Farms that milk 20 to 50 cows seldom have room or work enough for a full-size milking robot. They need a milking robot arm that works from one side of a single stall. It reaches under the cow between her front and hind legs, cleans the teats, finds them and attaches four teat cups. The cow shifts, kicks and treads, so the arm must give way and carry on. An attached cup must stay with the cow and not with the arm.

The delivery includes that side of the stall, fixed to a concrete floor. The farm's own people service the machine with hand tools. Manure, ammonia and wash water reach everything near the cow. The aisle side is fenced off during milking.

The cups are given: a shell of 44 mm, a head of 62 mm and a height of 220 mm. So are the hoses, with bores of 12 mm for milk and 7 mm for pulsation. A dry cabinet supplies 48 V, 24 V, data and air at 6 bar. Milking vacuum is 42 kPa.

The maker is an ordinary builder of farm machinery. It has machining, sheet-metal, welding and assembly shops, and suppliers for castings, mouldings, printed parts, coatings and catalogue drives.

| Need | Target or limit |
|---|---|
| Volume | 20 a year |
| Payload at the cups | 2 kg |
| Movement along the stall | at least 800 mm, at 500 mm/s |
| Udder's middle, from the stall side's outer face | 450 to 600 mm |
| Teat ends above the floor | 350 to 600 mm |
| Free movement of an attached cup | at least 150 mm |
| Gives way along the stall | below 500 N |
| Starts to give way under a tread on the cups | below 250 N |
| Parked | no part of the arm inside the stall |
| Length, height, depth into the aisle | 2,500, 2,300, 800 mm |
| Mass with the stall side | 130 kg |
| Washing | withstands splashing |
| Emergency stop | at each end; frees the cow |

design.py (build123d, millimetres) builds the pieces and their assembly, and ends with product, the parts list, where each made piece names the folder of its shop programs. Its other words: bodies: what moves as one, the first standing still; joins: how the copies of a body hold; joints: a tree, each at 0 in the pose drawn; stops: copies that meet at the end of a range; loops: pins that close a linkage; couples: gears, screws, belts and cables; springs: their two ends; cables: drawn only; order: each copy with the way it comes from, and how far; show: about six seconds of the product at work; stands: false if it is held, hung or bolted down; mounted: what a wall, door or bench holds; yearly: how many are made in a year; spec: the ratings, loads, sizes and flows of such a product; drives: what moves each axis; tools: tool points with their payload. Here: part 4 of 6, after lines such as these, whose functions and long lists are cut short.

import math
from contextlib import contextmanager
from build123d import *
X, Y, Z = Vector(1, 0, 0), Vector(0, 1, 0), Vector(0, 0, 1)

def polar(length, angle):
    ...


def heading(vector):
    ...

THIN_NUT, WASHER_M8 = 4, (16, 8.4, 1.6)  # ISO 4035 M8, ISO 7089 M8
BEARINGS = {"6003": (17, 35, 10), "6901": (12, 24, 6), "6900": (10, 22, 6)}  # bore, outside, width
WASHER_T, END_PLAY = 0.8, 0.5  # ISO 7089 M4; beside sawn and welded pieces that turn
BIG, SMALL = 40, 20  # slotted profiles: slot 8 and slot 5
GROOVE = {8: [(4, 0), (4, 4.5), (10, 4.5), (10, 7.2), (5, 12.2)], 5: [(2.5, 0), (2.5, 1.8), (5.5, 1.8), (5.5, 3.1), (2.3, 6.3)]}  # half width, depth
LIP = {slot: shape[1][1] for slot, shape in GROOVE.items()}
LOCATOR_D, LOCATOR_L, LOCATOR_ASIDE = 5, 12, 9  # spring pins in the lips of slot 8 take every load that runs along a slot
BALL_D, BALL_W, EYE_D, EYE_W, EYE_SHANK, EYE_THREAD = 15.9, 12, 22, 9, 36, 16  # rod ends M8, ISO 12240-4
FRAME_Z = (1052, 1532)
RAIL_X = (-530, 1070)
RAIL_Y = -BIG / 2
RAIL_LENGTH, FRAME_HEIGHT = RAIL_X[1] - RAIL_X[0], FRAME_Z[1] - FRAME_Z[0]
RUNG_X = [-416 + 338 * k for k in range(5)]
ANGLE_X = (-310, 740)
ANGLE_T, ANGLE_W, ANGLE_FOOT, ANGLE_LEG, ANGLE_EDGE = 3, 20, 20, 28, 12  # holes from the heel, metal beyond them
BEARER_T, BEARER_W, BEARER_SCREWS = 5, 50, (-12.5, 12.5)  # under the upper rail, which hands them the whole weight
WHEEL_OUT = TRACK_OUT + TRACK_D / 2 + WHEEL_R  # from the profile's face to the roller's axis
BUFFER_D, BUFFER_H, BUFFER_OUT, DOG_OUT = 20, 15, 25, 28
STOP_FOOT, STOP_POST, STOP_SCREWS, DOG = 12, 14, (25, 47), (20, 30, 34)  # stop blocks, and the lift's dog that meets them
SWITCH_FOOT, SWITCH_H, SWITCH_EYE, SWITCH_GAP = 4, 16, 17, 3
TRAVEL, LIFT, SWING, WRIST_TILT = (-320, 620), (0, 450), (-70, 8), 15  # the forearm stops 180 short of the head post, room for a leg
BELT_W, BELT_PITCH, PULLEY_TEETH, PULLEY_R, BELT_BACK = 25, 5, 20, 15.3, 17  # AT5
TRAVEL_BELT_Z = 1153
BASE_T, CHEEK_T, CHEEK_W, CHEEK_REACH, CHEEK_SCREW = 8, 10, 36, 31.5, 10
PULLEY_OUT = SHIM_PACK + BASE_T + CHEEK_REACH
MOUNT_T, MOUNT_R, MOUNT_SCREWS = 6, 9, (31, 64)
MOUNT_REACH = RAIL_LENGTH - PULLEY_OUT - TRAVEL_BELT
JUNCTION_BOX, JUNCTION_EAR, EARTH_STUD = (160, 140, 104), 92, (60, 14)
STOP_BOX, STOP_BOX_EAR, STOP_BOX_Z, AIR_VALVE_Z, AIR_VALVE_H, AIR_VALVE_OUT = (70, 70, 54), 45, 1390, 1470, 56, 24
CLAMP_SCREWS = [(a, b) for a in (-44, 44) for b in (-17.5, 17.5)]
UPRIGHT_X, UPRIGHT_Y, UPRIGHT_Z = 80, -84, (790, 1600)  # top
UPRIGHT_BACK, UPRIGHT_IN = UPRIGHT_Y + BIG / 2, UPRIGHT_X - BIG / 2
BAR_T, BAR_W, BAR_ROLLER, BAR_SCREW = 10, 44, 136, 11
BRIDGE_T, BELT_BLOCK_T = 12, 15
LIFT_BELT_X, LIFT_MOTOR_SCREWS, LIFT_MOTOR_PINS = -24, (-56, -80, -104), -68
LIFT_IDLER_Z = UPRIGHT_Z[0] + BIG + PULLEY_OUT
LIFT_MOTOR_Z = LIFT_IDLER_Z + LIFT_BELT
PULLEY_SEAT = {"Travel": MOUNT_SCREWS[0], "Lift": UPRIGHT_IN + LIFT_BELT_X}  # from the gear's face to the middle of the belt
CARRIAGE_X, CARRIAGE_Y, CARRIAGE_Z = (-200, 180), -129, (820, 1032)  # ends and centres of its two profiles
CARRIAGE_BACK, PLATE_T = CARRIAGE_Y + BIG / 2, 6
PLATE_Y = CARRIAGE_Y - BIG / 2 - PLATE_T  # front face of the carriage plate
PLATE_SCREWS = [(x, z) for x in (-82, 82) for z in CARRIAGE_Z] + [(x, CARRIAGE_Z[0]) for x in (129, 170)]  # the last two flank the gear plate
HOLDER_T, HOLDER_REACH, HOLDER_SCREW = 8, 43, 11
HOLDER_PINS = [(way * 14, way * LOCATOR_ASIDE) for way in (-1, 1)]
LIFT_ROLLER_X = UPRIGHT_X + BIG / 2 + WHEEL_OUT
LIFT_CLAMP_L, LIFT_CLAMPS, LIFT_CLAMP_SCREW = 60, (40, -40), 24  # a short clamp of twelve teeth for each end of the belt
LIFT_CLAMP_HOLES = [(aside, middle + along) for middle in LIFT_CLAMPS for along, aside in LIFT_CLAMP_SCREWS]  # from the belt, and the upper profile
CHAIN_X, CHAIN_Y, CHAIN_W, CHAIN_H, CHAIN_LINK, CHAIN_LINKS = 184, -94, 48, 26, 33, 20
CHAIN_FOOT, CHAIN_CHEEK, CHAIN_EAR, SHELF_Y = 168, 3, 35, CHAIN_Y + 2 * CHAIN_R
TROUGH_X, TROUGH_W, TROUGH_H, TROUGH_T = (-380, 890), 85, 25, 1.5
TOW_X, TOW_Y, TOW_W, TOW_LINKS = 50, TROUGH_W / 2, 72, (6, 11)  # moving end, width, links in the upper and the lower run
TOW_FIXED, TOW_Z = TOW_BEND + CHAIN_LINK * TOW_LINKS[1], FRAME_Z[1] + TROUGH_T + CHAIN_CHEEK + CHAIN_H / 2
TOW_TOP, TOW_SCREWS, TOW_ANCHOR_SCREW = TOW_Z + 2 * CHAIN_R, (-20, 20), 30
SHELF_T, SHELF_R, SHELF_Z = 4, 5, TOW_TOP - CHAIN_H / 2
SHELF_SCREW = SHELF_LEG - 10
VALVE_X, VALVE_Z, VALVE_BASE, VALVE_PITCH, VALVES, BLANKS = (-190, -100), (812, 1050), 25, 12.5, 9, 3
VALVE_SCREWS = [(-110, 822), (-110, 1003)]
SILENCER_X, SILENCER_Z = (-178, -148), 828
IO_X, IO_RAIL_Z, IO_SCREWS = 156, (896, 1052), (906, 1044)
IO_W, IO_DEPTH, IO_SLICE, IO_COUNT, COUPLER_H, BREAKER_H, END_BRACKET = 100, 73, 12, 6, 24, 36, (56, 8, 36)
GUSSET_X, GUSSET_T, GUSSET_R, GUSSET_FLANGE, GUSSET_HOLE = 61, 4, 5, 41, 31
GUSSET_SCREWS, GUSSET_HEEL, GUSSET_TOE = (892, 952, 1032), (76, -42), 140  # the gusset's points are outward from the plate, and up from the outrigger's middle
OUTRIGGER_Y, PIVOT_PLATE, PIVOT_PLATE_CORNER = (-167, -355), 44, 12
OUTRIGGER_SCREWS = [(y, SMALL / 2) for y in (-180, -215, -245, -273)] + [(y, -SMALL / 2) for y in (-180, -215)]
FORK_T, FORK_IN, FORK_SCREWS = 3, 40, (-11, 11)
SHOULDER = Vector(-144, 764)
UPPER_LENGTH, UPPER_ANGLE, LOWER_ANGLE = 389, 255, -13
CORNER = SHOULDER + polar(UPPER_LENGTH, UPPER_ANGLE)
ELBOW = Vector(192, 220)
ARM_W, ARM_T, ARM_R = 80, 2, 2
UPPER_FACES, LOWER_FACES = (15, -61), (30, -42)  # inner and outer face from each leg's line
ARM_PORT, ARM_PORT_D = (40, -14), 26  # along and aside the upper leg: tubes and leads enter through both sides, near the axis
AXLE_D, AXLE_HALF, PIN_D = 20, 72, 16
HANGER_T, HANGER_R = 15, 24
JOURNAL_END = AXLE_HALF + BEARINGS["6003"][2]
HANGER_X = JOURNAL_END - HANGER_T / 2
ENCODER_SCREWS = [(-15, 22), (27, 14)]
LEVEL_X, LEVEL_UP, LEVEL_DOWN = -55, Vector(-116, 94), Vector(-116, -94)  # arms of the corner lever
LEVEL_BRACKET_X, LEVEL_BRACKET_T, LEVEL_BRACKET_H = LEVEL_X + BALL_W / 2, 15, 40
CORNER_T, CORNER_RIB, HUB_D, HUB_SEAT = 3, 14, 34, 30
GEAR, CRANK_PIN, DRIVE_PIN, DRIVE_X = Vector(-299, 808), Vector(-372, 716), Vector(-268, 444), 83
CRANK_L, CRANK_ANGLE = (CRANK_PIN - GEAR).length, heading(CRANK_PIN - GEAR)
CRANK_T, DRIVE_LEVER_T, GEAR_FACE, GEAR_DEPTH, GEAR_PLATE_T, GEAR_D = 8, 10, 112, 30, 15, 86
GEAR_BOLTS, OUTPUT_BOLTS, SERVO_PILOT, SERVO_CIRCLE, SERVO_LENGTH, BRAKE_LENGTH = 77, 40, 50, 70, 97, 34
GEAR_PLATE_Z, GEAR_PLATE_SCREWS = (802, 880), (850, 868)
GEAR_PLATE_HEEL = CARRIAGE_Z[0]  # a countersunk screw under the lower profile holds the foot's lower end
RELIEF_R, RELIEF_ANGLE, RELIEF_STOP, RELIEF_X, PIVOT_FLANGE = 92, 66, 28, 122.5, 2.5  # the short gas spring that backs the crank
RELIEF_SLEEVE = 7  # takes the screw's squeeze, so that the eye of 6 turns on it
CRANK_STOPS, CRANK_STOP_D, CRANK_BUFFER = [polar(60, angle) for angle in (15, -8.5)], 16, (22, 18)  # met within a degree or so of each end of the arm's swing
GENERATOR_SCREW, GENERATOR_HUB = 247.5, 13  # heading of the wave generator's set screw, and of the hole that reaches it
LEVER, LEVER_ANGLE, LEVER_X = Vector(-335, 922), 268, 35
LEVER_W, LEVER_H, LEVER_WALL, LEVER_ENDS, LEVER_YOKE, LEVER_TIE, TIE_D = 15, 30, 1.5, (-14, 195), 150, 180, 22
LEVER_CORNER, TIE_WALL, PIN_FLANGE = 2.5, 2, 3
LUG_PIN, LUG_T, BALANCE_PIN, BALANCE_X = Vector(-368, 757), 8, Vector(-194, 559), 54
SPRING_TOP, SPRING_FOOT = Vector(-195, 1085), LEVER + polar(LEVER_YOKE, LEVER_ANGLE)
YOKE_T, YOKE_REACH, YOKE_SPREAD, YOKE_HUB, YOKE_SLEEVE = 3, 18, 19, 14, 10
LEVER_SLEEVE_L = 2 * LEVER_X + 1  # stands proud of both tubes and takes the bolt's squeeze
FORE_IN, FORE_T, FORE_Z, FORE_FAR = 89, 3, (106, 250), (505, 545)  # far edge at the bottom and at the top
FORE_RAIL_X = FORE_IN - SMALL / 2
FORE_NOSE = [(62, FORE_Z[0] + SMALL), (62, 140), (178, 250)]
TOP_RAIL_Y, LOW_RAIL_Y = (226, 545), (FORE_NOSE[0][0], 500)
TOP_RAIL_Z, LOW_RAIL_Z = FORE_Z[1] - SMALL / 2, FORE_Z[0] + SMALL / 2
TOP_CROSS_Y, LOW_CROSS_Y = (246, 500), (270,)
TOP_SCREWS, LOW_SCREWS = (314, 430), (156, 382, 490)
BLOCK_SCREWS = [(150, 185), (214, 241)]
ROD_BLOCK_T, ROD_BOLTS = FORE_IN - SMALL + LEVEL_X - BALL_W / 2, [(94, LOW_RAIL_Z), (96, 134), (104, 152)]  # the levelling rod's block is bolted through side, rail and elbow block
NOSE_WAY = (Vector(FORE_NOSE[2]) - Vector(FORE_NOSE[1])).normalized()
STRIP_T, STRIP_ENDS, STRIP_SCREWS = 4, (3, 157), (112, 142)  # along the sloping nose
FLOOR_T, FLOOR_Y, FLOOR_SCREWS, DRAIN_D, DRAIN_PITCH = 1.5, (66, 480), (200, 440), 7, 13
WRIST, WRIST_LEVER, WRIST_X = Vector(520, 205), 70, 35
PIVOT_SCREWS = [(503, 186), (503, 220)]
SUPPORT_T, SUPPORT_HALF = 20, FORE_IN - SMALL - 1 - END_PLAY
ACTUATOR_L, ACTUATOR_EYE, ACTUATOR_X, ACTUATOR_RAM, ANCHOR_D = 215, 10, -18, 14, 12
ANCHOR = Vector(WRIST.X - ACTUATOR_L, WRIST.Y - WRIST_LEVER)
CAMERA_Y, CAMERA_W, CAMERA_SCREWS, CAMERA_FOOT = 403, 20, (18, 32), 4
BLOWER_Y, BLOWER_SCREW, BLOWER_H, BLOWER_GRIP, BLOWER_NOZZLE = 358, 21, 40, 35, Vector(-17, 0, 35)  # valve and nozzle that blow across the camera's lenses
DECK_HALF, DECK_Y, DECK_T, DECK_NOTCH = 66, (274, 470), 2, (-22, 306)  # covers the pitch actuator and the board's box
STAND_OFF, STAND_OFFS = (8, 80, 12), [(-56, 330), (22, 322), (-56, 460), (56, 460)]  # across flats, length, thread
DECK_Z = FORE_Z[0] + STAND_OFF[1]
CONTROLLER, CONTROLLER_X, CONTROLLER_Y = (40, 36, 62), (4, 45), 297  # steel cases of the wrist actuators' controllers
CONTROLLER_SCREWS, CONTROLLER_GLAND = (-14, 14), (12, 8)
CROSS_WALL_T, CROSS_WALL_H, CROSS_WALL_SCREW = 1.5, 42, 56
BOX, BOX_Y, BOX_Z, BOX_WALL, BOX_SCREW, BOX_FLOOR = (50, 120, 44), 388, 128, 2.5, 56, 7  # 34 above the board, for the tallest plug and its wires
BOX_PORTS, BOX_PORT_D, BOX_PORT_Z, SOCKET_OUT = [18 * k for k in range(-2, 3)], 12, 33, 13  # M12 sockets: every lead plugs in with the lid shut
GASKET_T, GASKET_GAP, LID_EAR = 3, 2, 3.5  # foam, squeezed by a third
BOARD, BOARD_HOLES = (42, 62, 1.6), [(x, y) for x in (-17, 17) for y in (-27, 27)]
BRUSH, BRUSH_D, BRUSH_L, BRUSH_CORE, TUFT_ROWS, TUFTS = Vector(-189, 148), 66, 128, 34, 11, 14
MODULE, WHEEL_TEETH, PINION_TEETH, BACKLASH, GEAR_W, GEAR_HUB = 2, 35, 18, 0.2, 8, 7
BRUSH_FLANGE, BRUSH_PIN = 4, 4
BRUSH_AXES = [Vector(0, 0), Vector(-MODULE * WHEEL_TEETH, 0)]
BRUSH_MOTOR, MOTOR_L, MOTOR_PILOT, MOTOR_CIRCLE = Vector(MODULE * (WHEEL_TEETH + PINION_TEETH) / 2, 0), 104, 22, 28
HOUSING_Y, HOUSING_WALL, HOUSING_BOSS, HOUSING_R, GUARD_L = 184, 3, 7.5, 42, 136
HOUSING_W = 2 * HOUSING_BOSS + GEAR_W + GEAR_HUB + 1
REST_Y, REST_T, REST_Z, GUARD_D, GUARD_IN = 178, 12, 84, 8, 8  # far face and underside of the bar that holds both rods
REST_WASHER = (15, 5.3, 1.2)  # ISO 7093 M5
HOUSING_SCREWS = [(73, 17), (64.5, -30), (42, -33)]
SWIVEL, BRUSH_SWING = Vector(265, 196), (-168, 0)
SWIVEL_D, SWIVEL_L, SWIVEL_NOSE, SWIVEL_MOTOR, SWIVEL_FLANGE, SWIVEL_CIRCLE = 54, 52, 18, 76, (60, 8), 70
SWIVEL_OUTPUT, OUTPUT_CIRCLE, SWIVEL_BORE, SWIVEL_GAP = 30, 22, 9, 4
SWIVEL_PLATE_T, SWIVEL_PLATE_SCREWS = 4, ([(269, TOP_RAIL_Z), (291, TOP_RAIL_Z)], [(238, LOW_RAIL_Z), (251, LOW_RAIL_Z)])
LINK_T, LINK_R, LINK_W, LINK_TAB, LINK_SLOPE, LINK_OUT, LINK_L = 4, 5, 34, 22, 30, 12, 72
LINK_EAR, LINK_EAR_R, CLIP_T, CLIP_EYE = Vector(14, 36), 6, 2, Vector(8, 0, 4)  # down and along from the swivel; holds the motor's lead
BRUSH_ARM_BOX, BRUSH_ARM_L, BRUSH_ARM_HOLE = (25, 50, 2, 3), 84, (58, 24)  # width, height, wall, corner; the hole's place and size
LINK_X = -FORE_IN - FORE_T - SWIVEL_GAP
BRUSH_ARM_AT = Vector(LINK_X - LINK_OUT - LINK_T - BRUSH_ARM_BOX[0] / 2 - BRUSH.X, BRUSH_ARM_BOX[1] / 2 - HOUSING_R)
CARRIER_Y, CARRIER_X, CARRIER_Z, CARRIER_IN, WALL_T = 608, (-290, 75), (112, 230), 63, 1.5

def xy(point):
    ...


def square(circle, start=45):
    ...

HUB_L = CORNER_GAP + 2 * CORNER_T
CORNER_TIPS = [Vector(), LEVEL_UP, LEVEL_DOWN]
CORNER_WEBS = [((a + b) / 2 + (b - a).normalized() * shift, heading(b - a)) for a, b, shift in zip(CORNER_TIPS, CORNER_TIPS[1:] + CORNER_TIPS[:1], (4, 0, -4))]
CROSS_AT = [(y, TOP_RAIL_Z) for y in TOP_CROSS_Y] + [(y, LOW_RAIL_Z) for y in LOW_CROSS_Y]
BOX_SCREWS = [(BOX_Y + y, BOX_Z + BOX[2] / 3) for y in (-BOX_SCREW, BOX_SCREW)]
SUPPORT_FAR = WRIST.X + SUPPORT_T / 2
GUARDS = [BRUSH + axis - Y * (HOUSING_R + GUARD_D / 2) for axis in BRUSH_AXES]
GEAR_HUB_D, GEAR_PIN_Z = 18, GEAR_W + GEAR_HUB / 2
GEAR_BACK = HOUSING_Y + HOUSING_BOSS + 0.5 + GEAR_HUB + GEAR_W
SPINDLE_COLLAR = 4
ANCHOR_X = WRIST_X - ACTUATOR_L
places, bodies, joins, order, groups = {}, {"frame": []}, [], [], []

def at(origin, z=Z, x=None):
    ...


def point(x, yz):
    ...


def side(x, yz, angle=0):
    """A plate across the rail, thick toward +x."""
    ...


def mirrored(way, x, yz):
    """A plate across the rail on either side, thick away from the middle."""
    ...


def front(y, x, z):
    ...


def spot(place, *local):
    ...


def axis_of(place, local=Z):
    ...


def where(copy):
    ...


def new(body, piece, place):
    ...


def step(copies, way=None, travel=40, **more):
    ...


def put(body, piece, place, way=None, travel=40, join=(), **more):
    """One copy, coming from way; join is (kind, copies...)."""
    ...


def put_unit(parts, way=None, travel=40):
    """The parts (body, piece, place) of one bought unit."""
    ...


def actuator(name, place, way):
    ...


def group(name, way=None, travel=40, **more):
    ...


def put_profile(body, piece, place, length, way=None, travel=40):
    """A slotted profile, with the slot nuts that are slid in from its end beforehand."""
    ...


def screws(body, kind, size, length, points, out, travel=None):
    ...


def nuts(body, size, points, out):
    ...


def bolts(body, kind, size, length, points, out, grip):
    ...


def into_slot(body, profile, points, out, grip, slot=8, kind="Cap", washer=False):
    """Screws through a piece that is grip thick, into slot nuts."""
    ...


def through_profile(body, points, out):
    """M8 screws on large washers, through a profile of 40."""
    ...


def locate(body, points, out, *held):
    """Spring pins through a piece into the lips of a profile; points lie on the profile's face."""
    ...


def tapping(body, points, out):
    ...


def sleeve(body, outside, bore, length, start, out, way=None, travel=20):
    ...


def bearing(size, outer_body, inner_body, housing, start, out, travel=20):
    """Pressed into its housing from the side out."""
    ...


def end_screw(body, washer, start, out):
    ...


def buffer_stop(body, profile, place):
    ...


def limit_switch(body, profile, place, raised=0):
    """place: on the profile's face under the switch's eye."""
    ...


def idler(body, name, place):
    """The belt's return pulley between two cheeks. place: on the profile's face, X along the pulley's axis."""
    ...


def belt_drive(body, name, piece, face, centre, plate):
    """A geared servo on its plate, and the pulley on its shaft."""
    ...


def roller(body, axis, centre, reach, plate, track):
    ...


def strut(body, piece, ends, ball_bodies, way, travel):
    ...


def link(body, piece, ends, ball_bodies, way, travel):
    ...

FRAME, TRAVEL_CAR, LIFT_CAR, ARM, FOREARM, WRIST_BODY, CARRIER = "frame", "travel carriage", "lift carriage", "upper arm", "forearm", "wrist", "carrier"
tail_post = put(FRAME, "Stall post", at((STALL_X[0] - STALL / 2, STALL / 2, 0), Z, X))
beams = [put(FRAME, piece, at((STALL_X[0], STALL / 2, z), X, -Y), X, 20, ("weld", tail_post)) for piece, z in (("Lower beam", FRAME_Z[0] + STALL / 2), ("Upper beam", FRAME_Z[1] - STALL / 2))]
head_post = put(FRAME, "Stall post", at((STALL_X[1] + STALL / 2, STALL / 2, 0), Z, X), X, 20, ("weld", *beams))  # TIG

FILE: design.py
put(FRAME, "Chain trough", at((TROUGH_X[0], TOW_Y, FRAME_Z[1]), Z, X), Z, 30, ("weld", beams[1]))  # stitched
for post in (tail_post, head_post):
    put(FRAME, "Post plug", where(post) * Pos(0, 0, FRAME_Z[1]), Z, 20, ("press", post))
RAILS = [(FRAME_Z[0], 1), (FRAME_Z[1], -1)]  # outer face, and the way in from it
FIXINGS = [("Angle", ANGLE_T, [0]), ("Frame bearer", BEARER_T, BEARER_SCREWS)]
for beam, (z, up), (_, _, spread) in zip(beams, RAILS, FIXINGS):
    for x in (middle + aside for middle in ANGLE_X for aside in spread):
        put(FRAME, "Weld bush", at((x, 0, z + up * (BIG + ANGLE_LEG)), Y), -Y, 14, ("weld", beam))

# ---- rail frame
with group("rail frame", -Y, 60):
    rails, end_profiles = [], []
    for z, up in RAILS:
        rails.append(put_profile(FRAME, "Rail", at((RAIL_X[0], RAIL_Y, z + up * BIG / 2), X, Z * up), RAIL_LENGTH, None if up > 0 else Z))
        if up > 0:
            step([new(FRAME, "Rung", at((x, RAIL_Y, z + BIG), Z, X)) for x in RUNG_X], Z, 20)
        screws(FRAME, "Cap", 5, 40, [(x + core, RAIL_Y, z + up * GROOVE[8][-1][1]) for x in RUNG_X for core in (-SMALL / 2, SMALL / 2)], Z * -up)
    for x, out in zip(RAIL_X, (-X, X)):
        end_profiles.append(put_profile(FRAME, "End profile", at(Vector(x, RAIL_Y, FRAME_Z[0]) + out * BIG / 2, Z, -out), FRAME_HEIGHT, out))
        through_profile(FRAME, [Vector(x, RAIL_Y, z + up * BIG / 2) + out * BIG for z, up in RAILS], out)
    travel_tracks = [put(FRAME, "Travel track", at((RAIL_X[0], RAIL_Y, z), X, Z * -up), Z * -up, 10, ("snap", rail)) for rail, (z, up) in zip(rails, RAILS)]
for rail, (z, up), (piece, t, spread) in zip(rails, RAILS, FIXINGS):
    corners = [at((x, 0, z + up * BIG), Z * up, -Y) for x in ANGLE_X]
    step([new(FRAME, piece, corner) for corner in corners], -Y, 45)
    screws(FRAME, "Cap", 6, t + 9, [spot(corner, t, y, ANGLE_LEG) for corner in corners for y in spread], -Y)
    into_slot(FRAME, rail, [spot(corner, ANGLE_FOOT, y, t) for corner in corners for y in spread], Z * up, t)

# ---- travel carriage with the lift guide, run onto the rails from the tail end
DOG_Z = (CARRIAGE_Z[1] - DOG[1] / 2, CARRIAGE_Z[1] + DOG[1] / 2)
with group(TRAVEL_CAR, -X, 760):
    upright_tie = put_profile(TRAVEL_CAR, "Upright tie", at((-UPRIGHT_IN, UPRIGHT_Y, UPRIGHT_Z[0] + BIG / 2), X, Z), 2 * UPRIGHT_IN)
    lift_idler = idler(TRAVEL_CAR, "lift idler", at((LIFT_BELT_X, UPRIGHT_Y, UPRIGHT_Z[0] + BIG), Z, X))
    uprights, lift_tracks = [], []
    for way in (-1, 1):
        uprights.append(put_profile(TRAVEL_CAR, "Upright", at((way * UPRIGHT_X, UPRIGHT_Y, UPRIGHT_Z[0]), Z, X), UPRIGHT_Z[1] - UPRIGHT_Z[0], X * way))
        outer = way * (UPRIGHT_X + BIG / 2)
        through_profile(TRAVEL_CAR, [(outer, UPRIGHT_Y, UPRIGHT_Z[0] + BIG / 2)], X * way)
        lift_tracks.append(put(TRAVEL_CAR, "Lift track", at((outer, UPRIGHT_Y, UPRIGHT_Z[0] + BIG), Z, X * way), X * way, 10, ("snap", uprights[-1])))
    for (z, up), track in zip(RAILS, travel_tracks):
        level, bar_y = z - up * WHEEL_OUT, UPRIGHT_BACK + BAR_T
        bar = put(TRAVEL_CAR, "Roller bar", front(bar_y, 0, level), Y)
        for way, upright in zip((-1, 1), uprights):
            into_slot(TRAVEL_CAR, upright, [(way * UPRIGHT_X, bar_y, level + dz) for dz in (-BAR_SCREW, BAR_SCREW)], Y, BAR_T)
            locate(TRAVEL_CAR, [(way * UPRIGHT_X + dx, UPRIGHT_BACK, level) for dx in (-LOCATOR_ASIDE, LOCATOR_ASIDE)], Y, bar, upright)
            roller(TRAVEL_CAR, "travel", Vector(way * BAR_ROLLER, RAIL_Y, level), RAIL_Y - bar_y, BAR_T, track)
    put(TRAVEL_CAR, "Belt bridge", front(UPRIGHT_BACK + BRIDGE_T, 0, TRAVEL_BELT_Z), Y)
    for way, upright in zip((-1, 1), uprights):
        into_slot(TRAVEL_CAR, upright, [(way * UPRIGHT_X, UPRIGHT_BACK + BRIDGE_T, TRAVEL_BELT_Z)], Y, BRIDGE_T)
    lift_buffers = [buffer_stop(TRAVEL_CAR, uprights[1], at((UPRIGHT_IN, UPRIGHT_Y, DOG_Z[0] + LIFT[0] - BUFFER_H), -X, -Z))]
    limit_switch(TRAVEL_CAR, uprights[1], at((UPRIGHT_IN, UPRIGHT_Y, DOG_Z[1] + LIFT[1] - 12), -X, Z))

# ---- travel drive and stops
travel_idler = idler(FRAME, "travel idler", at((RAIL_X[0], RAIL_Y, TRAVEL_BELT_Z), X, Z))
MOUNT_X, MOUNT_Z = RAIL_X[1], TRAVEL_BELT_Z + PULLEY_SEAT["Travel"]
put(FRAME, "Travel mount", at((MOUNT_X, RAIL_Y, MOUNT_Z - MOUNT_T), Z, -X), -Y, 70)
into_slot(FRAME, end_profiles[1], [(MOUNT_X - MOUNT_T, RAIL_Y, MOUNT_Z - down) for down in MOUNT_SCREWS], -X, MOUNT_T)
travel_pulley = belt_drive(FRAME, "travel pulley", "Travel servo", at((MOUNT_X - MOUNT_REACH, RAIL_Y, MOUNT_Z), Z, -X), (MOUNT_X - MOUNT_REACH, RAIL_Y, TRAVEL_BELT_Z), MOUNT_T)
put(TRAVEL_CAR, "Belt block", front(RAIL_Y - BELT_BACK, 0, TRAVEL_BELT_Z), Z, 60)
travel_clamp = put(TRAVEL_CAR, "Belt clamp", at((0, RAIL_Y - BELT_BACK, TRAVEL_BELT_Z), Y, X), Z, 60)
travel_belt = put(FRAME, "Travel belt", at((RAIL_X[0] + PULLEY_OUT, RAIL_Y, TRAVEL_BELT_Z), Z, X), in_place="threaded")
screws(TRAVEL_CAR, "Cap", 4, 32, [(x, UPRIGHT_BACK, TRAVEL_BELT_Z + z) for x, z in CLAMP_SCREWS], -Y)
UPPER_RAIL_Z = FRAME_Z[1] - BIG / 2
travel_buffers = [buffer_stop(FRAME, rails[1], at((end + way * (UPRIGHT_X + BIG / 2 + BUFFER_H), -BIG, UPPER_RAIL_Z), -Y, X * way)) for end, way in zip(TRAVEL, (-1, 1))]
limit_switch(FRAME, rails[1], at((TRAVEL[1] + UPRIGHT_X + 8, -BIG, UPPER_RAIL_Z), -Y, X), -BIG - UPRIGHT_BACK - SWITCH_H - SWITCH_GAP)
for x, out in zip(RAIL_X, (-X, X)):
    put(FRAME, "End stop", at((x, RAIL_Y, FRAME_Z[0]), -Z, out), -Z)
    screws(FRAME, "Cap", 8, 12, [Vector(x, RAIL_Y, FRAME_Z[0] - ANGLE_T) + out * ANGLE_FOOT], -Z)
JUNCTION = at((RAIL_X[1] + BIG, RAIL_Y, sum(FRAME_Z) / 2), X, Z)
put(FRAME, "Junction box", JUNCTION, X)
into_slot(FRAME, end_profiles[1], [spot(JUNCTION, x, 0, 4) for x in (-JUNCTION_EAR, JUNCTION_EAR)], X, 4)
put(FRAME, "Stop button", at(spot(JUNCTION, 0, JUNCTION_BOX[1] / 2, JUNCTION_BOX[2] / 2), -Y), -Y)
TAIL_STOP = at((RAIL_X[0] - BIG, RAIL_Y, STOP_BOX_Z), -X, -Z)  # within reach of the udder
put(FRAME, "Stop box", TAIL_STOP, -X)
into_slot(FRAME, end_profiles[0], [spot(TAIL_STOP, x, 0, 4) for x in (-STOP_BOX_EAR, STOP_BOX_EAR)], -X, 4)
put(FRAME, "Stop button", TAIL_STOP * Pos(0, 0, STOP_BOX[2]), -X)
AIR_VALVE = at((RAIL_X[1] + BIG / 2, 0, AIR_VALVE_Z), Y, Z)
put(FRAME, "Air valve", AIR_VALVE, Y)
into_slot(FRAME, end_profiles[1], [spot(AIR_VALVE, 0, 0, 4)], Y, 4)
TOW_ANCHOR = at((TOW_FIXED, TOW_Y, FRAME_Z[1] + TROUGH_T), Z, -Y)
put(FRAME, "Travel chain anchor", TOW_ANCHOR, Z)
screws(FRAME, "Countersunk", 4, 10, [spot(TOW_ANCHOR, x, TOW_ANCHOR_SCREW, CHAIN_CHEEK) for x in TOW_SCREWS], Z)

# ---- lift carriage, lowered onto its tracks
GEAR_PLATE_X = GEAR_FACE + GEAR_DEPTH

with group(LIFT_CAR, Z, 860):
    put(LIFT_CAR, "Carriage plate", front(PLATE_Y + PLATE_T, 0, CARRIAGE_Z[0]))
    put(LIFT_CAR, "Gear plate", side(GEAR_PLATE_X, GEAR), -Y)
    screws(LIFT_CAR, "Cap", 8, 20, [(GEAR_PLATE_X + GEAR_PLATE_T / 2, PLATE_Y + PLATE_T, z) for z in GEAR_PLATE_SCREWS], Y)
    screws(LIFT_CAR, "Countersunk", 8, 20, [(GEAR_PLATE_X + GEAR_PLATE_T / 2, PLATE_Y + PLATE_T, GEAR_PLATE_HEEL)], Y)
    put(LIFT_CAR, "Level bracket", side(LEVEL_BRACKET_X, SHOULDER + LEVEL_UP), -Y)
    screws(LIFT_CAR, "Cap", 8, 20, [(LEVEL_BRACKET_X + LEVEL_BRACKET_T / 2, PLATE_Y + PLATE_T, z) for z in GEAR_PLATE_SCREWS], Y)
    carriage_profiles = []
    for piece, z in zip(("Carriage foot", "Carriage head"), CARRIAGE_Z):
        profile = put_profile(LIFT_CAR, piece, at((CARRIAGE_X[0], CARRIAGE_Y, z), X, Z), CARRIAGE_X[1] - CARRIAGE_X[0], Y)
        carriage_profiles.append(profile)
        into_slot(LIFT_CAR, profile, [(x, PLATE_Y, z) for x, level in PLATE_SCREWS if level == z], -Y, PLATE_T)
        for way, track in zip((-1, 1), lift_tracks):
            x, back = way * LIFT_ROLLER_X, CARRIAGE_BACK + HOLDER_T
            holder = put(LIFT_CAR, "Roller holder", front(back, x, z), Y)
            into_slot(LIFT_CAR, profile, [(x + dx, back, z) for dx in (-HOLDER_SCREW, HOLDER_SCREW)], Y, HOLDER_T)
            locate(LIFT_CAR, [(x + dx, CARRIAGE_BACK, z + dz) for dx, dz in HOLDER_PINS], Y, holder, profile)
            roller(LIFT_CAR, "lift", Vector(x, UPRIGHT_Y, z + HOLDER_REACH), UPRIGHT_Y - back, HOLDER_T, track)
    put(LIFT_CAR, "Lift belt plate", front(back, LIFT_BELT_X, z), Y)
    into_slot(LIFT_CAR, profile, [(LIFT_BELT_X + dx, back, z) for dx in (-LIFT_CLAMP_SCREW, LIFT_CLAMP_SCREW)], Y, HOLDER_T)
    lift_dog = put(LIFT_CAR, "Lift dog", at((UPRIGHT_IN - DOG_OUT, CARRIAGE_BACK, z), Y, X), Y)
    into_slot(LIFT_CAR, profile, [(UPRIGHT_IN - DOG_OUT, CARRIAGE_BACK + DOG[2], z)], Y, DOG[2])
    put(LIFT_CAR, "Cable chain", at((CHAIN_X, CHAIN_Y, z), Z, X), Y)
    into_slot(LIFT_CAR, profile, [(CHAIN_FOOT, CARRIAGE_BACK + 4, z)], Y, 4)

# ---- lift drive
lift_buffers.append(buffer_stop(TRAVEL_CAR, uprights[1], at((UPRIGHT_IN, UPRIGHT_Y, DOG_Z[1] + LIFT[1] + BUFFER_H), -X, Z)))
motor_plate = put(TRAVEL_CAR, "Lift motor plate", mirrored(-1, UPRIGHT_IN - CHEEK_T, (UPRIGHT_Y, LIFT_MOTOR_Z)), Z, 100)
into_slot(TRAVEL_CAR, uprights[0], [(CHEEK_T - UPRIGHT_IN, UPRIGHT_Y, LIFT_MOTOR_Z + z) for z in LIFT_MOTOR_SCREWS], X, CHEEK_T)
locate(TRAVEL_CAR, [(-UPRIGHT_IN, UPRIGHT_Y + dy, LIFT_MOTOR_Z + LIFT_MOTOR_PINS) for dy in (-LOCATOR_ASIDE, LOCATOR_ASIDE)], X, motor_plate, uprights[0])
lift_pulley = belt_drive(TRAVEL_CAR, "lift pulley", "Lift servo", at((-UPRIGHT_IN, UPRIGHT_Y, LIFT_MOTOR_Z), -X, -Y), (LIFT_BELT_X, UPRIGHT_Y, LIFT_MOTOR_Z), CHEEK_T)
_, lift_clamp = [put(LIFT_CAR, "Lift belt clamp", at((LIFT_BELT_X, UPRIGHT_Y - BELT_BACK, CARRIAGE_Z[1] + z), Y, Z), path=[[0, 8, 0], [0, 0, 240 - z]]) for z in sorted(LIFT_CLAMPS)]
lift_belt = put(TRAVEL_CAR, "Lift belt", at((LIFT_BELT_X, UPRIGHT_Y, LIFT_IDLER_Z), X, Z), in_place="threaded")
screws(LIFT_CAR, "Cap", 4, 14, [(LIFT_BELT_X + x, CARRIAGE_BACK, CARRIAGE_Z[1] + z) for x, z in LIFT_CLAMP_HOLES], -Y)
put(TRAVEL_CAR, "Travel chain", at((TOW_X, TOW_Y, TOW_TOP), Z, -Y), path=[[0, 0, 40], [0, TROUGH_W, 0]])
put(TRAVEL_CAR, "Chain shelf", at((UPRIGHT_X, UPRIGHT_BACK + SHELF_T, SHELF_Z), -Y, -Z), Y, 30)
into_slot(TRAVEL_CAR, uprights[1], [(UPRIGHT_X, UPRIGHT_BACK + SHELF_T, SHELF_Z - SHELF_SCREW)], Y, SHELF_T)
put(TRAVEL_CAR, "Lift chain anchor", at((CHAIN_X, SHELF_Y, SHELF_Z), Z, X), Y)
bolts(TRAVEL_CAR, "Cap", 4, 12, [(x, y, SHELF_Z + CHAIN_CHEEK) for x, y in [(CHAIN_X + x, SHELF_Y) for x in (-CHAIN_EAR, CHAIN_EAR)] + [(TOW_X, TOW_Y + y) for y in TOW_SCREWS]], Z, CHAIN_CHEEK + SHELF_T)

# ---- upper arm, TIG-welded in a jig, and its hangers
with group("arm with hangers", -Z, 60):
    with group("arm weldment"):
        along, across = point(0, polar(1, LOWER_ANGLE)), point(0, polar(1, LOWER_ANGLE + 90))
        tail_side = put(ARM, "Arm tail side", side(-ARM_W / 2, ELBOW, LOWER_ANGLE))
        inside = [put(ARM, piece, at(point(0, ELBOW) + across * level, across, along), X, 70, ("weld", tail_side))
                  for piece, level in (("Arm outer strip", LOWER_FACES[1]), ("Arm inner strip", LOWER_FACES[0] - ARM_T))]
        inside += [put(ARM, piece, place, X, 100, ("weld", tail_side)) for piece, place in (
            ("Axle", side(0, SHOULDER)), ("Axle", side(0, ELBOW)), ("Drive pin", side(0, DRIVE_PIN)), ("Balance pin", side(0, BALANCE_PIN)), ("Corner pin", mirrored(-1, 0, CORNER)))]
        put(ARM, "Arm head side", side(ARM_W / 2 - ARM_T, ELBOW, LOWER_ANGLE), X, 70, ("weld", *inside))
    PORT_AT = SHOULDER + polar(ARM_PORT[0], UPPER_ANGLE) + polar(ARM_PORT[1], UPPER_ANGLE + 90)
    for way, piece in ((-1, "Arm tail side-1"), (1, "Arm head side-1")):
        put(ARM, "Arm grommet", mirrored(way, ARM_W / 2 - ARM_T, PORT_AT), X * way, 8, ("snap", piece))
    for way, piece in ((-1, "Tail hanger"), (1, "Head hanger")):
        with group(piece.lower(), X * way, 24):
            housing = put(LIFT_CAR, piece, mirrored(way, JOURNAL_END - HANGER_T, SHOULDER))
            bearing("6003", LIFT_CAR, ARM, housing, point(way * AXLE_HALF, SHOULDER), X * way)
            pins = [new(LIFT_CAR, "Locating pin", at((way * HANGER_X, CARRIAGE_Y + dy, CARRIAGE_Z[0] - BIG / 2 + LIP[8]), -Z)) for dy in (-LOCATOR_ASIDE, LOCATOR_ASIDE)]
            step(pins, Z, 14)
            joins.extend([pin, other, "press"] for pin in pins for other in (housing, carriage_profiles[0]))
    end_screw(ARM, "Axle washer", point(-JOURNAL_END, SHOULDER), -X)
    put(ARM, "Axle washer", side(JOURNAL_END, SHOULDER), X, 20)
    put(ARM, "Magnet screw", side(JOURNAL_END + 2, SHOULDER), X, 14)
    put(LIFT_CAR, "Arm encoder", side(JOURNAL_END, SHOULDER), X)
    screws(LIFT_CAR, "Cap", 4, 14, [point(JOURNAL_END + 4, SHOULDER + Vector(p)) for p in ENCODER_SCREWS], X)
through_profile(LIFT_CAR, [(way * HANGER_X, CARRIAGE_Y, CARRIAGE_Z[0] + BIG / 2) for way in (-1, 1)], Z)

# ---- gussets, outriggers and the spring fork
for way, piece in ((-1, "Tail gusset"), (1, "Head gusset")):
    with group(piece.lower(), -Y):
        put(LIFT_CAR, piece, at((GUSSET_X + GUSSET_T if way > 0 else -GUSSET_X, PLATE_Y, LEVER.Y), -X, -Y))
        outrigger = put_profile(LIFT_CAR, "Outrigger", at((way * (GUSSET_X - SMALL / 2), OUTRIGGER_Y[0], LEVER.Y), -Y, Z), OUTRIGGER_Y[0] - OUTRIGGER_Y[1], X * -way)
        into_slot(LIFT_CAR, outrigger, [(way * (GUSSET_X + GUSSET_T), y, LEVER.Y + z) for y, z in OUTRIGGER_SCREWS], X * way, GUSSET_T, 5, washer=True)
    screws(LIFT_CAR, "Cap", 6, 10, [(way * (GUSSET_X + GUSSET_T - GUSSET_HOLE), PLATE_Y - GUSSET_T, z) for z in GUSSET_SCREWS], -Y)
put(LIFT_CAR, "Spring fork", front(PLATE_Y, 0, SPRING_TOP.Y), -Y)
screws(LIFT_CAR, "Cap", 6, 10, [(0, PLATE_Y - FORK_T, SPRING_TOP.Y + z) for z in FORK_SCREWS], -Y)

# ---- forearm, built round the elbow axle
for way, piece in ((-1, "Tail elbow block"), (1, "Head elbow block")):
    with group(piece.lower(), X * way, 24):
        housing = put(FOREARM, piece, mirrored(way, FORE_IN - SMALL, ELBOW))
        bearing("6003", FOREARM, ARM, housing, point(way * AXLE_HALF, ELBOW), X * way)
        strip = at(point(way * FORE_RAIL_X, FORE_NOSE[1]), point(0, Z.cross(NOSE_WAY)), point(0, NOSE_WAY))
        put(FOREARM, "Nose strip", strip, axis_of(strip), 10)
        screws(FOREARM, "Countersunk", 5, 12, [spot(strip, along, 0, STRIP_T) for along in STRIP_SCREWS], axis_of(strip))
    end_screw(ARM, "Axle washer", point(way * JOURNAL_END, ELBOW), X * way)
FORE_OUT, BRUSH_ARM, SWIVEL_AT = FORE_IN + FORE_T, "brush arm", side(SMALL - FORE_IN, SWIVEL)
BOX_AT = at((FORE_IN - BOX[0] / 2, BOX_Y, BOX_Z), Z, X)
ACTUATOR_1, ACTUATOR_2 = at(point(ACTUATOR_X, ANCHOR), Y, -X), at((ANCHOR_X, CARRIER_Y, ANCHOR.Y), X, Y)
for way, piece in ((-1, "Forearm tail side"), (1, "Forearm head side")):
    out, outer = X * way, way * FORE_OUT
    with group(piece.lower(), out, 60):
        put(FOREARM, piece, side(min(outer, way * FORE_IN), ELBOW))
        fore_rails = []
        for rail_piece, ends, z, ys in (("Forearm top rail", TOP_RAIL_Y, TOP_RAIL_Z, TOP_SCREWS), ("Forearm low rail", LOW_RAIL_Y, LOW_RAIL_Z, LOW_SCREWS)):
            fore_rails.append(put_profile(FOREARM, rail_piece, at((way * FORE_RAIL_X, ends[0], z), Y, X), ends[1] - ends[0], -out))
            into_slot(FOREARM, fore_rails[-1], [(outer, y, z) for y in ys], out, FORE_T, 5, "Button")
        rest_bolt = Vector(way * FORE_RAIL_X, REST_Y - REST_T / 2, FORE_Z[0] + SMALL)  # for the brush rest
        put(FOREARM, "Large washer M5", at(rest_bolt), Z, 10)
        screws(FOREARM, "Cap", 5, 50, [rest_bolt + Z * REST_WASHER[2]], Z)
        with group(f"pivot block {way + 2}", -out):
            pivot_block = put(FOREARM, "Pivot block", side(way * FORE_RAIL_X - SMALL / 2, WRIST))
            put(FOREARM, "Bush 10", at(point(way * (FORE_IN - SMALL), WRIST), -out), -out, 20, ("press", pivot_block))
        screws(FOREARM, "Button", 4, 12, [point(outer, p) for p in PIVOT_SCREWS], out)
        if way < 0:
            inner = SMALL - FORE_IN + SWIVEL_PLATE_T
            with group("swivel drive", X):
                put(FOREARM, "Swivel plate", SWIVEL_AT)
                put_unit([(FOREARM, "Swivel drive", SWIVEL_AT), (BRUSH_ARM, "Swivel output", SWIVEL_AT)], -X)
                screws(FOREARM, "Cap", 4, 12, [point(inner, SWIVEL + Vector(p)) for p in square(SWIVEL_CIRCLE)], X)
            for fore_rail, row in zip(fore_rails, SWIVEL_PLATE_SCREWS):
                into_slot(FOREARM, fore_rail, [point(inner, p) for p in row], X, SWIVEL_PLATE_T, 5, washer=True)
        else:
            with group("board box", -X):
                box = put(FOREARM, "Board box", BOX_AT)
                put(FOREARM, "Arm board", BOX_AT * Pos(0, 0, BOX_FLOOR + 3), Z)
                tapping(FOREARM, [spot(BOX_AT, x, y, BOX_FLOOR + 3 + BOARD[2]) for x, y in BOARD_HOLES], Z)
                for y in BOX_PORTS:
                    put(FOREARM, "Box socket", at(spot(BOX_AT, -BOX[0] / 2, y, BOX_PORT_Z), -X, Z), -X, 12)
                    put(FOREARM, "Socket nut", at(spot(BOX_AT, BOX_WALL - BOX[0] / 2, y, BOX_PORT_Z), X, Z), X, 10)
                put(FOREARM, "Box gasket", BOX_AT * Pos(0, 0, BOX[2] - (GASKET_T - GASKET_GAP) / 2), Z, 10, ("glue", box))
                put(FOREARM, "Board lid", BOX_AT * Pos(0, 0, BOX[2]), Z)
                tapping(FOREARM, [spot(BOX_AT, 0, y, BOX[2] + LID_EAR) for y in (-BOX_SCREW, BOX_SCREW)], Z)
            tapping(FOREARM, [point(outer, p) for p in BOX_SCREWS], out)
    screws(FOREARM, "Button", 4, 12, [point(outer, p) for p in BLOCK_SCREWS], out)
    if way < 0:
        put(FOREARM, "Rod block", side(SMALL - FORE_IN, ELBOW), X, 10)
        screws(FOREARM, "Cap", 5, 30, [point(outer, p) for p in ROD_BOLTS], out)
        _, far_cross, _ = [put_profile(FOREARM, "Forearm cross", side(SMALL - FORE_IN, p), 2 * (FORE_IN - SMALL), X, 20) for p in CROSS_AT]
        cross_wall = at((0, TOP_CROSS_Y[1] - SMALL / 2, FORE_Z[1] - SMALL), -Z, Y)
        put(FOREARM, "Cross wall", cross_wall, -Z, 20)
        into_slot(FOREARM, far_cross, [spot(cross_wall, SMALL / 2, y, CROSS_WALL_T) for y in (-CROSS_WALL_SCREW, CROSS_WALL_SCREW)], -Z, CROSS_WALL_T, 5, "Button", washer=True)
        put(FOREARM, "Forearm anchor", side(-FORE_IN, ANCHOR), X, 20)
    else:
        screws(FOREARM, "Cap", 5, 30, [point(outer, p) for p in ROD_BOLTS], out)
        step([new(FOREARM, "Large washer M5", at(point(FORE_IN - SMALL, p), -X)) for p in ROD_BOLTS], -X, 10)
        nuts(FOREARM, 5, [point(FORE_IN - SMALL - REST_WASHER[2], p) for p in ROD_BOLTS], -X)
    screws(FOREARM, "Button", 5, 35, [point(outer, p) for p in CROSS_AT], out)
    screws(FOREARM, "Button", 6, 14, [point(outer, ANCHOR)], out)
    if way < 0:
        put(FOREARM, "Tail spacer", at(point(-FORE_IN, ANCHOR), X), X, 185)
        with group("wrist", X, 110):
            support = put(WRIST_BODY, "Wrist support", front(SUPPORT_FAR, 0, WRIST.Y))
            for end in (-1, 1):
                put(WRIST_BODY, "Wrist dowel", at(point(end * (SUPPORT_HALF - 14), WRIST), X * end), X * end, 20, ("press", support))
            put(WRIST_BODY, "Wrist axle", at((WRIST_X, SUPPORT_FAR, WRIST.Y), Y), Y, 24, ("press", support))
            end_screw(WRIST_BODY, "Axle washer", Vector(WRIST_X, SUPPORT_FAR - SUPPORT_T, WRIST.Y), -Y)
            put(WRIST_BODY, "Wrist pin", at((WRIST_X, SUPPORT_FAR, ANCHOR.Y), Y), Y, 24, ("press", support))
            end_screw(WRIST_BODY, "Axle washer", Vector(WRIST_X, SUPPORT_FAR - SUPPORT_T, ANCHOR.Y), -Y)
            actuator("pitch", ACTUATOR_1, -Z)
            put(WRIST_BODY, "Shoulder screw", at((ACTUATOR_X + 6, WRIST.X, ANCHOR.Y), -X), -X, 30)
        put(FOREARM, "Head spacer", at(point(FORE_IN, ANCHOR), -X), X, 100)

# ---- levelling: corner lever, gas spring and rod
CORNER_LEVER, HUB_START = "corner lever", LEVEL_X - HUB_L / 2
with group(CORNER_LEVER, -X, 30):
    hub = put(CORNER_LEVER, "Corner hub", side(HUB_START, CORNER))
    plates = [put(CORNER_LEVER, "Corner plate", side(HUB_START, CORNER), -X, 10, ("press", hub))]
    webs = [put(CORNER_LEVER, "Corner web", at(point(LEVEL_X, CORNER + middle + polar(-CORNER_T / 2, angle + 90)), point(0, polar(1, angle + 90)), point(0, polar(1, angle))), X, 10, ("weld", *plates))
            for middle, angle in CORNER_WEBS]  # plug welds at the tabs
    plates.append(put(CORNER_LEVER, "Corner plate", side(HUB_START + HUB_L - CORNER_T, CORNER), X, 10, ("weld", *webs)))
    joins.append([plates[1], hub, "press"])
    ring_w = BEARINGS["6901"][2]
    bearing("6901", CORNER_LEVER, ARM, hub, point(HUB_START + ring_w, CORNER), -X)
    sleeve(ARM, 15, 12.1, round(HUB_L - 2 * ring_w, 1), point(HUB_START + ring_w, CORNER), X)
    bearing("6901", CORNER_LEVER, ARM, hub, point(HUB_START + HUB_L - ring_w, CORNER), X)
end_screw(ARM, "Pin washer", point(HUB_START, CORNER), -X)
LEVEL_STRUT_ENDS = [point(LEVEL_X, p + LEVEL_UP) for p in (SHOULDER, CORNER)]
LEVEL_ROD_ENDS = [point(LEVEL_X, p + LEVEL_DOWN) for p in (CORNER, ELBOW)]
strut("level strut", "Level gas spring", LEVEL_STRUT_ENDS, (LIFT_CAR, CORNER_LEVER), -Y, 60)
screws(LIFT_CAR, "Cap", 8, 25, [LEVEL_STRUT_ENDS[0] - X * BALL_W / 2], -X)
link("level rod", "Level rod", LEVEL_ROD_ENDS, (CORNER_LEVER, FOREARM), -Z, 50)
for tip in (CORNER + tip for tip in CORNER_TIPS[1:]):
    for way in (-1, 1):
        put(CORNER_LEVER, "Washer M8", at(point(LEVEL_X + way * BALL_W / 2, tip), X * way), -Y, 24)
    screws(CORNER_LEVER, "Button", 8, 25, [point(HUB_START, tip)], -X)  # 6 N m, which the balls' faces bear
    put(CORNER_LEVER, "Thin nut M8", side(HUB_START + HUB_L, tip), X, 8)
put(FOREARM, "Washer M8", at(LEVEL_ROD_ENDS[1] + X * BALL_W / 2, X), X, 10)
screws(FOREARM, "Cap", 8, 20, [LEVEL_ROD_ENDS[1] + X * (BALL_W / 2 + WASHER_M8[2])], X)

# ---- shoulder drive
CRANK, ROTOR, SERVO_FACE = "crank", "shoulder rotor", GEAR_PLATE_X + GEAR_PLATE_T
put_unit([(LIFT_CAR, "Gear housing", side(GEAR_FACE, GEAR)), (CRANK, "Flexspline", side(GEAR_FACE, GEAR, CRANK_ANGLE)), (ROTOR, "Wave generator", side(GEAR_FACE, GEAR))], -X, 20)
screws(LIFT_CAR, "Cap", 5, 22, [point(SERVO_FACE, GEAR + Vector(p)) for p in square(GEAR_BOLTS, 0)], X)
put_unit([(LIFT_CAR, "Shoulder servo", side(SERVO_FACE, GEAR)), (ROTOR, "Shoulder servo shaft", side(SERVO_FACE, GEAR))], X, 40)
screws(LIFT_CAR, "Cap", 5, 20, [point(SERVO_FACE + 8, GEAR + Vector(p)) for p in square(SERVO_CIRCLE)], X)
radial = point(0, polar(1, GENERATOR_SCREW))
screws(ROTOR, "Set", 5, 6, [point(SERVO_FACE - GEAR_PLATE_T / 2, GEAR) + radial * GENERATOR_HUB], radial, 50)  # fixes the wave generator along its keyed shaft
screws(LIFT_CAR, "Set", 8, 8, [point(SERVO_FACE - GEAR_PLATE_T / 2, GEAR) + radial * (GEAR_D / 2 - 1)], radial, 12)  # shuts the driver's hole
CRANK_FACE = GEAR_FACE - DRIVE_LEVER_T
for k, post in enumerate(CRANK_STOPS, 1):
    with group(f"crank stop {k}", -X, 6):
        crank_stop = put(LIFT_CAR, "Crank stop", mirrored(-1, -GEAR_PLATE_X, GEAR + post))
        put(LIFT_CAR, "Crank buffer", side(CRANK_FACE - CRANK_T, GEAR + post), -X, 22, ("press", crank_stop))
screws(LIFT_CAR, "Cap", 8, 30, [point(SERVO_FACE, GEAR + post) for post in CRANK_STOPS], X)
DRIVE_LEVER = side(CRANK_FACE, GEAR, CRANK_ANGLE)
with group("drive lever", -X, 20):
    drive_lever = put(CRANK, "Drive lever", DRIVE_LEVER)
    put(CRANK, "Crank dowel", DRIVE_LEVER * Pos(RELIEF_STOP, 0, -CRANK_T), -X, 20, ("press", drive_lever))
screws(CRANK, "Countersunk", 5, 16, [spot(DRIVE_LEVER, x, y, 0) for x, y in square(OUTPUT_BOLTS)], -X)
put(CRANK, "Crank", DRIVE_LEVER * Pos(0, 0, -CRANK_T), -X, 20)
put(CRANK, "Crank pivot", at(DRIVE_LEVER.position, -X), -X, 20)
screws(CRANK, "Button", 8, 20, [spot(DRIVE_LEVER, 0, 0, -CRANK_T - PIVOT_FLANGE)], -X)
relief = [point(RELIEF_X, GEAR + polar(RELIEF_R, CRANK_ANGLE + angle)) for angle in (RELIEF_ANGLE, 0)]
put_unit([(CRANK, f"Relief gas spring {part}", at(relief[0], relief[1] - relief[0], X)) for part in ("tube", "rod")], -Z)
for eye, face, length in zip(relief, (GEAR_FACE, CRANK_FACE), (22, 30)):
    sleeve(CRANK, 14, 6.2, RELIEF_X - RELIEF_SLEEVE / 2 - face, eye - X * RELIEF_SLEEVE / 2, -X, -Z)
    put(CRANK, "Eye sleeve", at(eye - X * RELIEF_SLEEVE / 2, X), X, 8)
    screws(CRANK, "Cap", 6, length, [eye + X * RELIEF_SLEEVE / 2], X)
DRIVE_ENDS = [point(DRIVE_X, p) for p in (CRANK_PIN, DRIVE_PIN)]
strut("drive strut", "Drive gas spring", DRIVE_ENDS, (CRANK, ARM), -Y, 60)
sleeve(CRANK, 11, 8.2, CRANK_FACE - CRANK_T - DRIVE_X - BALL_W / 2, DRIVE_ENDS[0] + X * BALL_W / 2, X, -Y, 30)
screws(CRANK, "Button", 8, 25, [DRIVE_ENDS[0] - X * BALL_W / 2], -X)
screws(ARM, "Button", 8, 25, [DRIVE_ENDS[1] + X * BALL_W / 2], X)

# ---- forearm floor, deck and sensors
put(FOREARM, "Forearm floor", at((0, 0, FORE_Z[0] - FLOOR_T), Z, X), -Z, 20)
for way, copy in ((-1, "Forearm low rail-1"), (1, "Forearm low rail-2")):
    into_slot(FOREARM, copy, [(way * FORE_RAIL_X, y, FORE_Z[0] - FLOOR_T) for y in FLOOR_SCREWS], -Z, FLOOR_T, 5, "Button", washer=True)
step([new(FOREARM, "Deck pillar", at((x, y, FORE_Z[0]), Z, X)) for x, y in STAND_OFFS], Z, 20)
screws(FOREARM, "Button", 4, 10, [(x, y, FORE_Z[0] - FLOOR_T) for x, y in STAND_OFFS], -Z)

CONTROLLERS = [at((x, CONTROLLER_Y, DECK_Z + DECK_T), Z, X) for x in CONTROLLER_X]
with group("deck", Z, 80):
    put(FOREARM, "Forearm deck", at((0, 0, DECK_Z), Z, X))
    step([new(FOREARM, "Wrist controller", place) for place in CONTROLLERS], Z, 12)
    screws(FOREARM, "Button", 4, 8, [spot(place, x, 0, -DECK_T) for place in CONTROLLERS for x in CONTROLLER_SCREWS], -Z)
screws(FOREARM, "Button", 4, 10, [(x, y, DECK_Z + DECK_T) for x, y in STAND_OFFS], Z)
CAMERA, BLOWER = (at((FORE_RAIL_X, y, FORE_Z[1]), Z, X) for y in (CAMERA_Y, BLOWER_Y))
put(FOREARM, "Camera", CAMERA, Z)
into_slot(FOREARM, fore_rails[0], [spot(CAMERA, 0, y, CAMERA_FOOT) for y in CAMERA_SCREWS], Z, CAMERA_FOOT, 5, washer=True)
put(FOREARM, "Blow valve", BLOWER, Z)
into_slot(FOREARM, fore_rails[0], [spot(BLOWER, 0, y, BLOWER_GRIP) for y in (-BLOWER_SCREW, BLOWER_SCREW)], Z, BLOWER_GRIP, 5)

# ---- weight balance
BALANCE, TIE = "balance lever", LEVER + polar(LEVER_TIE, LEVER_ANGLE)
SPRING_ANGLE = heading(SPRING_FOOT - SPRING_TOP)


def spring_yoke(name, centre, angle):
    yoke_hub = put(name, "Yoke hub", side(END_PLAY - FORK_IN / 2, centre))
    put(name, "Yoke", side(-YOKE_T / 2, centre, angle), X, 30, ("weld", yoke_hub))


with group(BALANCE, -Y, 60):
    tie = put(BALANCE, "Lever tie", side(-LEVER_X - 1, TIE))
    levers = [put(BALANCE, "Balance lever", at(point(way * (LEVER_X - LEVER_W / 2), LEVER), point(0, polar(1, LEVER_ANGLE)), X), X * way, 30, ("weld", tie)) for way in (-1, 1)]
    put(BALANCE, "Lever lug", side(LEVER_X, TIE, heading(LUG_PIN - TIE)), X, 20, ("weld", tie, levers[1]))
    for way, lever in zip((-1, 1), levers):
        put(BALANCE, "Bush 10", at(point(way * LEVER_X, LEVER), X * way), X * way, 20, ("press", lever))
    with group("foot yoke", -Y, 50):
        spring_yoke("foot yoke", SPRING_FOOT, SPRING_ANGLE + 180)
    put(BALANCE, "Lever sleeve", side(-LEVER_SLEEVE_L / 2, SPRING_FOOT), X, 75)
    bolts(BALANCE, "Button", 8, 80, [point(LEVER_SLEEVE_L / 2, SPRING_FOOT)], X, LEVER_SLEEVE_L)
for way, outrigger in zip((-1, 1), ("Outrigger-1", "Outrigger-2")):
    sleeve(LIFT_CAR, 18, 10.2, GUSSET_X - SMALL - LEVER_X - 1 - END_PLAY, point(way * (GUSSET_X - SMALL), LEVER), X * -way, -Y, 40)
    put(LIFT_CAR, "Pivot plate", mirrored(way, GUSSET_X, LEVER), X * way, 10)
    put(LIFT_CAR, "Lever pin", mirrored(way, GUSSET_X + GUSSET_T, LEVER), X * way, 48)
    into_slot(LIFT_CAR, outrigger, [(way * (GUSSET_X + GUSSET_T + PIN_FLANGE), LEVER.X, LEVER.Y + z) for z in (-SMALL / 2, SMALL / 2)], X * way, GUSSET_T + PIN_FLANGE, 5, "Button")
BALANCE_ENDS = [point(BALANCE_X, p) for p in (LUG_PIN, BALANCE_PIN)]
link("balance rod", "Balance rod", BALANCE_ENDS, (BALANCE, ARM), X, 12)
sleeve(BALANCE, 11, 8.2, BALANCE_X - BALL_W / 2 - LEVER_X - LUG_T, point(LEVER_X + LUG_T, LUG_PIN), X, -Y, 30)
screws(BALANCE, "Button", 8, 25, [BALANCE_ENDS[0] + X * BALL_W / 2], X)
screws(ARM, "Button", 8, 25, [BALANCE_ENDS[1] + X * BALL_W / 2], X)
with group("top yoke", -Y, 50):
    spring_yoke("top yoke", SPRING_TOP, SPRING_ANGLE)
    put(LIFT_CAR, "Fork sleeve", side(-FORK_IN / 2, SPRING_TOP), X, 45)
bolts(LIFT_CAR, "Cap", 8, 55, [point(-FORK_IN / 2 - FORK_T, SPRING_TOP)], -X, FORK_IN + 2 * FORK_T)
SPRING_WAY = point(0, polar(1, SPRING_ANGLE))
SPRING_HOOKS = [point(0, SPRING_TOP + polar(YOKE_REACH, SPRING_ANGLE) + polar(way * YOKE_SPREAD, SPRING_ANGLE + 90)) for way in (1, -1)]
balance_springs = [put(LIFT_CAR, "Balance spring", at(hook, SPRING_WAY, X), point(0, polar(1, SPRING_ANGLE - 90)), 120) for hook in SPRING_HOOKS]

# ---- valve terminal and terminals
VALVE_AT = front(PLATE_Y, VALVE_X[0], VALVE_Z[0])
put_unit([(LIFT_CAR, piece, VALVE_AT) for piece in ("Manifold", "Valve bank", "Pilot bank", "Fitting row", "Valve head")], -Y)
screws(LIFT_CAR, "Cap", 5, 30, [(x, PLATE_Y - VALVE_BASE, z) for x, z in VALVE_SCREWS], -Y)
step([new(LIFT_CAR, "Silencer", front(PLATE_Y - VALVE_BASE, x, SILENCER_Z)) for x in SILENCER_X], -Y, 12)
Y_JOINT = at((-128, -316, 1035), Vector(-6, 40, 19), X + Y * 0.15)
put(LIFT_CAR, "Y connector", Y_JOINT, -X)
din_rail = put(LIFT_CAR, "Mounting rail", front(PLATE_Y, IO_X, IO_RAIL_Z[0]), -Y)
screws(LIFT_CAR, "Button", 4, 6, [(IO_X, PLATE_Y - 1, z) for z in IO_SCREWS], -Y)
level = IO_RAIL_Z[0] + 2
breaker, _ = put_unit([(LIFT_CAR, piece, front(PLATE_Y, IO_X, level)) for piece in ("Breaker", "Breaker handle")], -Y)
joins.append([breaker, din_rail, "snap"])
put(LIFT_CAR, "Bus coupler", front(PLATE_Y, IO_X, level + BREAKER_H), -Y, 40, ("snap", din_rail))
for k, piece in enumerate(["Feed terminal", "CAN terminal"] + ["Terminal"] * (IO_COUNT - 2)):
    put(LIFT_CAR, piece, front(PLATE_Y, IO_X, level + BREAKER_H + COUPLER_H + k * IO_SLICE), -Y, 40, ("snap", din_rail))
put(LIFT_CAR, "End bracket", front(PLATE_Y, IO_X, level + BREAKER_H + COUPLER_H + IO_COUNT * IO_SLICE), -Y, 40, ("snap", din_rail))

# ---- brush unit
BRUSHES = ["inner brush", "outer brush"]
HOUSING = front(HOUSING_Y, *xy(BRUSH))
PINION_TURN = Rot(0, 0, 180 / PINION_TEETH)
MOTOR_AT, BRUSH_RING = HOUSING * Pos(BRUSH_MOTOR), BEARINGS["6900"][2]
LINK = at(point(LINK_X, SWIVEL), -X, -Z)
CLIP = LINK * Pos(*xy(LINK_EAR), LINK_T) * Rot(0, 0, -25)
with group("brush bracket", -X, 20):  # TIG
    boxed_arm = put(BRUSH_ARM, "Brush arm", at(spot(HOUSING, *xy(BRUSH_ARM_AT), -HOUSING_W - LINK_T), Y, X))
    put(BRUSH_ARM, "Brush link", LINK, X, 20, ("weld", boxed_arm))
    put(BRUSH_ARM, "Brush flange", HOUSING * Pos(0, 0, -HOUSING_W - LINK_T), -Y, 20, ("weld", boxed_arm))
    put(BRUSH_ARM, "Brush arm cap", where(boxed_arm) * Pos(0, 0, BRUSH_ARM_L), Y, 20, ("weld", boxed_arm))
screws(BRUSH_ARM, "Countersunk", 4, 12, [spot(LINK, x, y, LINK_T) for x, y in square(OUTPUT_CIRCLE)], -X)
put(BRUSH_ARM, "Cable bush", LINK * Pos(0, 0, LINK_T), -X, 10, ("press", "Brush link-1"))
put(BRUSH_ARM, "Lead clip", CLIP, -X, 10)
screws(BRUSH_ARM, "Cap", 4, 6, [spot(CLIP, 0, 0, CLIP_T)], -X)
with group("brush unit", -Y, 40):
    brush_frame = put(BRUSH_ARM, "Brush frame", HOUSING * Pos(0, 0, -HOUSING_W))
    for body, axis in zip(BRUSHES, BRUSH_AXES):
        back_ring = bearing("6900", BRUSH_ARM, body, brush_frame, spot(HOUSING, *xy(axis), BRUSH_RING - HOUSING_W), Y)
        gear_at = HOUSING * Pos(*xy(axis), HOUSING_Y - GEAR_BACK)
        gear = put(body, "Brush gear", gear_at, -X, 160)
        with group(f"{body} spindle", -Y, 40):
            spindle = put(body, "Brush spindle", HOUSING * Pos(axis))
            front_ring = bearing("6900", BRUSH_ARM, body, brush_frame, spot(HOUSING, *xy(axis)), Y, 40)
        joins.extend([spindle, ring, "press"] for ring in (front_ring, back_ring))
        put(body, "Spring pin", at(spot(gear_at, 0, -GEAR_HUB_D / 2, GEAR_PIN_Z), Z), Z, 60, ("press", gear))
    put_unit([(BRUSH_ARM, "Brush motor", MOTOR_AT * Rot(0, 180, 0)), ("brush pinion", "Brush motor shaft", MOTOR_AT * PINION_TURN * Rot(0, 180, 0))], -Y)
    screws(BRUSH_ARM, "Cap", 3, 8, [spot(MOTOR_AT, x, y, -HOUSING_WALL) for x, y in square(MOTOR_CIRCLE)], Y)
    pinion_at = MOTOR_AT * Pos(0, 0, HOUSING_Y - GEAR_BACK) * PINION_TURN
    put("brush pinion", "Brush pinion", pinion_at, Y, 30)
    screws("brush pinion", "Set", 4, 5, [spot(pinion_at, 0, 8, GEAR_PIN_Z)], axis_of(pinion_at, Y))
screws(BRUSH_ARM, "Cap", 4, 35, [spot(HOUSING, *p) for p in HOUSING_SCREWS], -Y)
for body, axis in zip(BRUSHES, BRUSH_AXES):
    seat = HOUSING * Pos(*xy(axis), SPINDLE_COLLAR)
    put(body, "Spring pin", at(spot(seat, 0, -GEAR_HUB_D / 2, BRUSH_PIN), Z), Z, 60, ("press", f"Brush spindle-{BRUSHES.index(body) + 1}"))
    put_unit([(body, "Brush core", seat), (body, "Brush", seat)], -Y, 140)
    put(body, "Brush cap", seat * Pos(0, 0, BRUSH_L + BRUSH_FLANGE), -Y, 10)
    screws(body, "Button", 5, 14, [spot(seat, 0, 0, BRUSH_L + BRUSH_FLANGE + 2)], -Y)
with group("brush rest", -Z, 40):
    put(FOREARM, "Brush rest", front(REST_Y, 0, 0))
    for centre in GUARDS:
        put(FOREARM, "Guard rod", front(HOUSING_Y + GUARD_IN, *xy(centre)), -Y, 30)
    screws(FOREARM, "Set", 4, 5, [(centre.X, REST_Y - REST_T / 2, centre.Y - GUARD_D / 2 - 5) for centre in GUARDS], -Z, 20)
    screws(FOREARM, "Cap", 4, 10, [(centre.X, HOUSING_Y - GUARD_L, centre.Y) for centre in GUARDS], -Y)
nuts(FOREARM, 5, [(way * FORE_RAIL_X, REST_Y - REST_T / 2, REST_Z) for way in (-1, 1)], -Z)
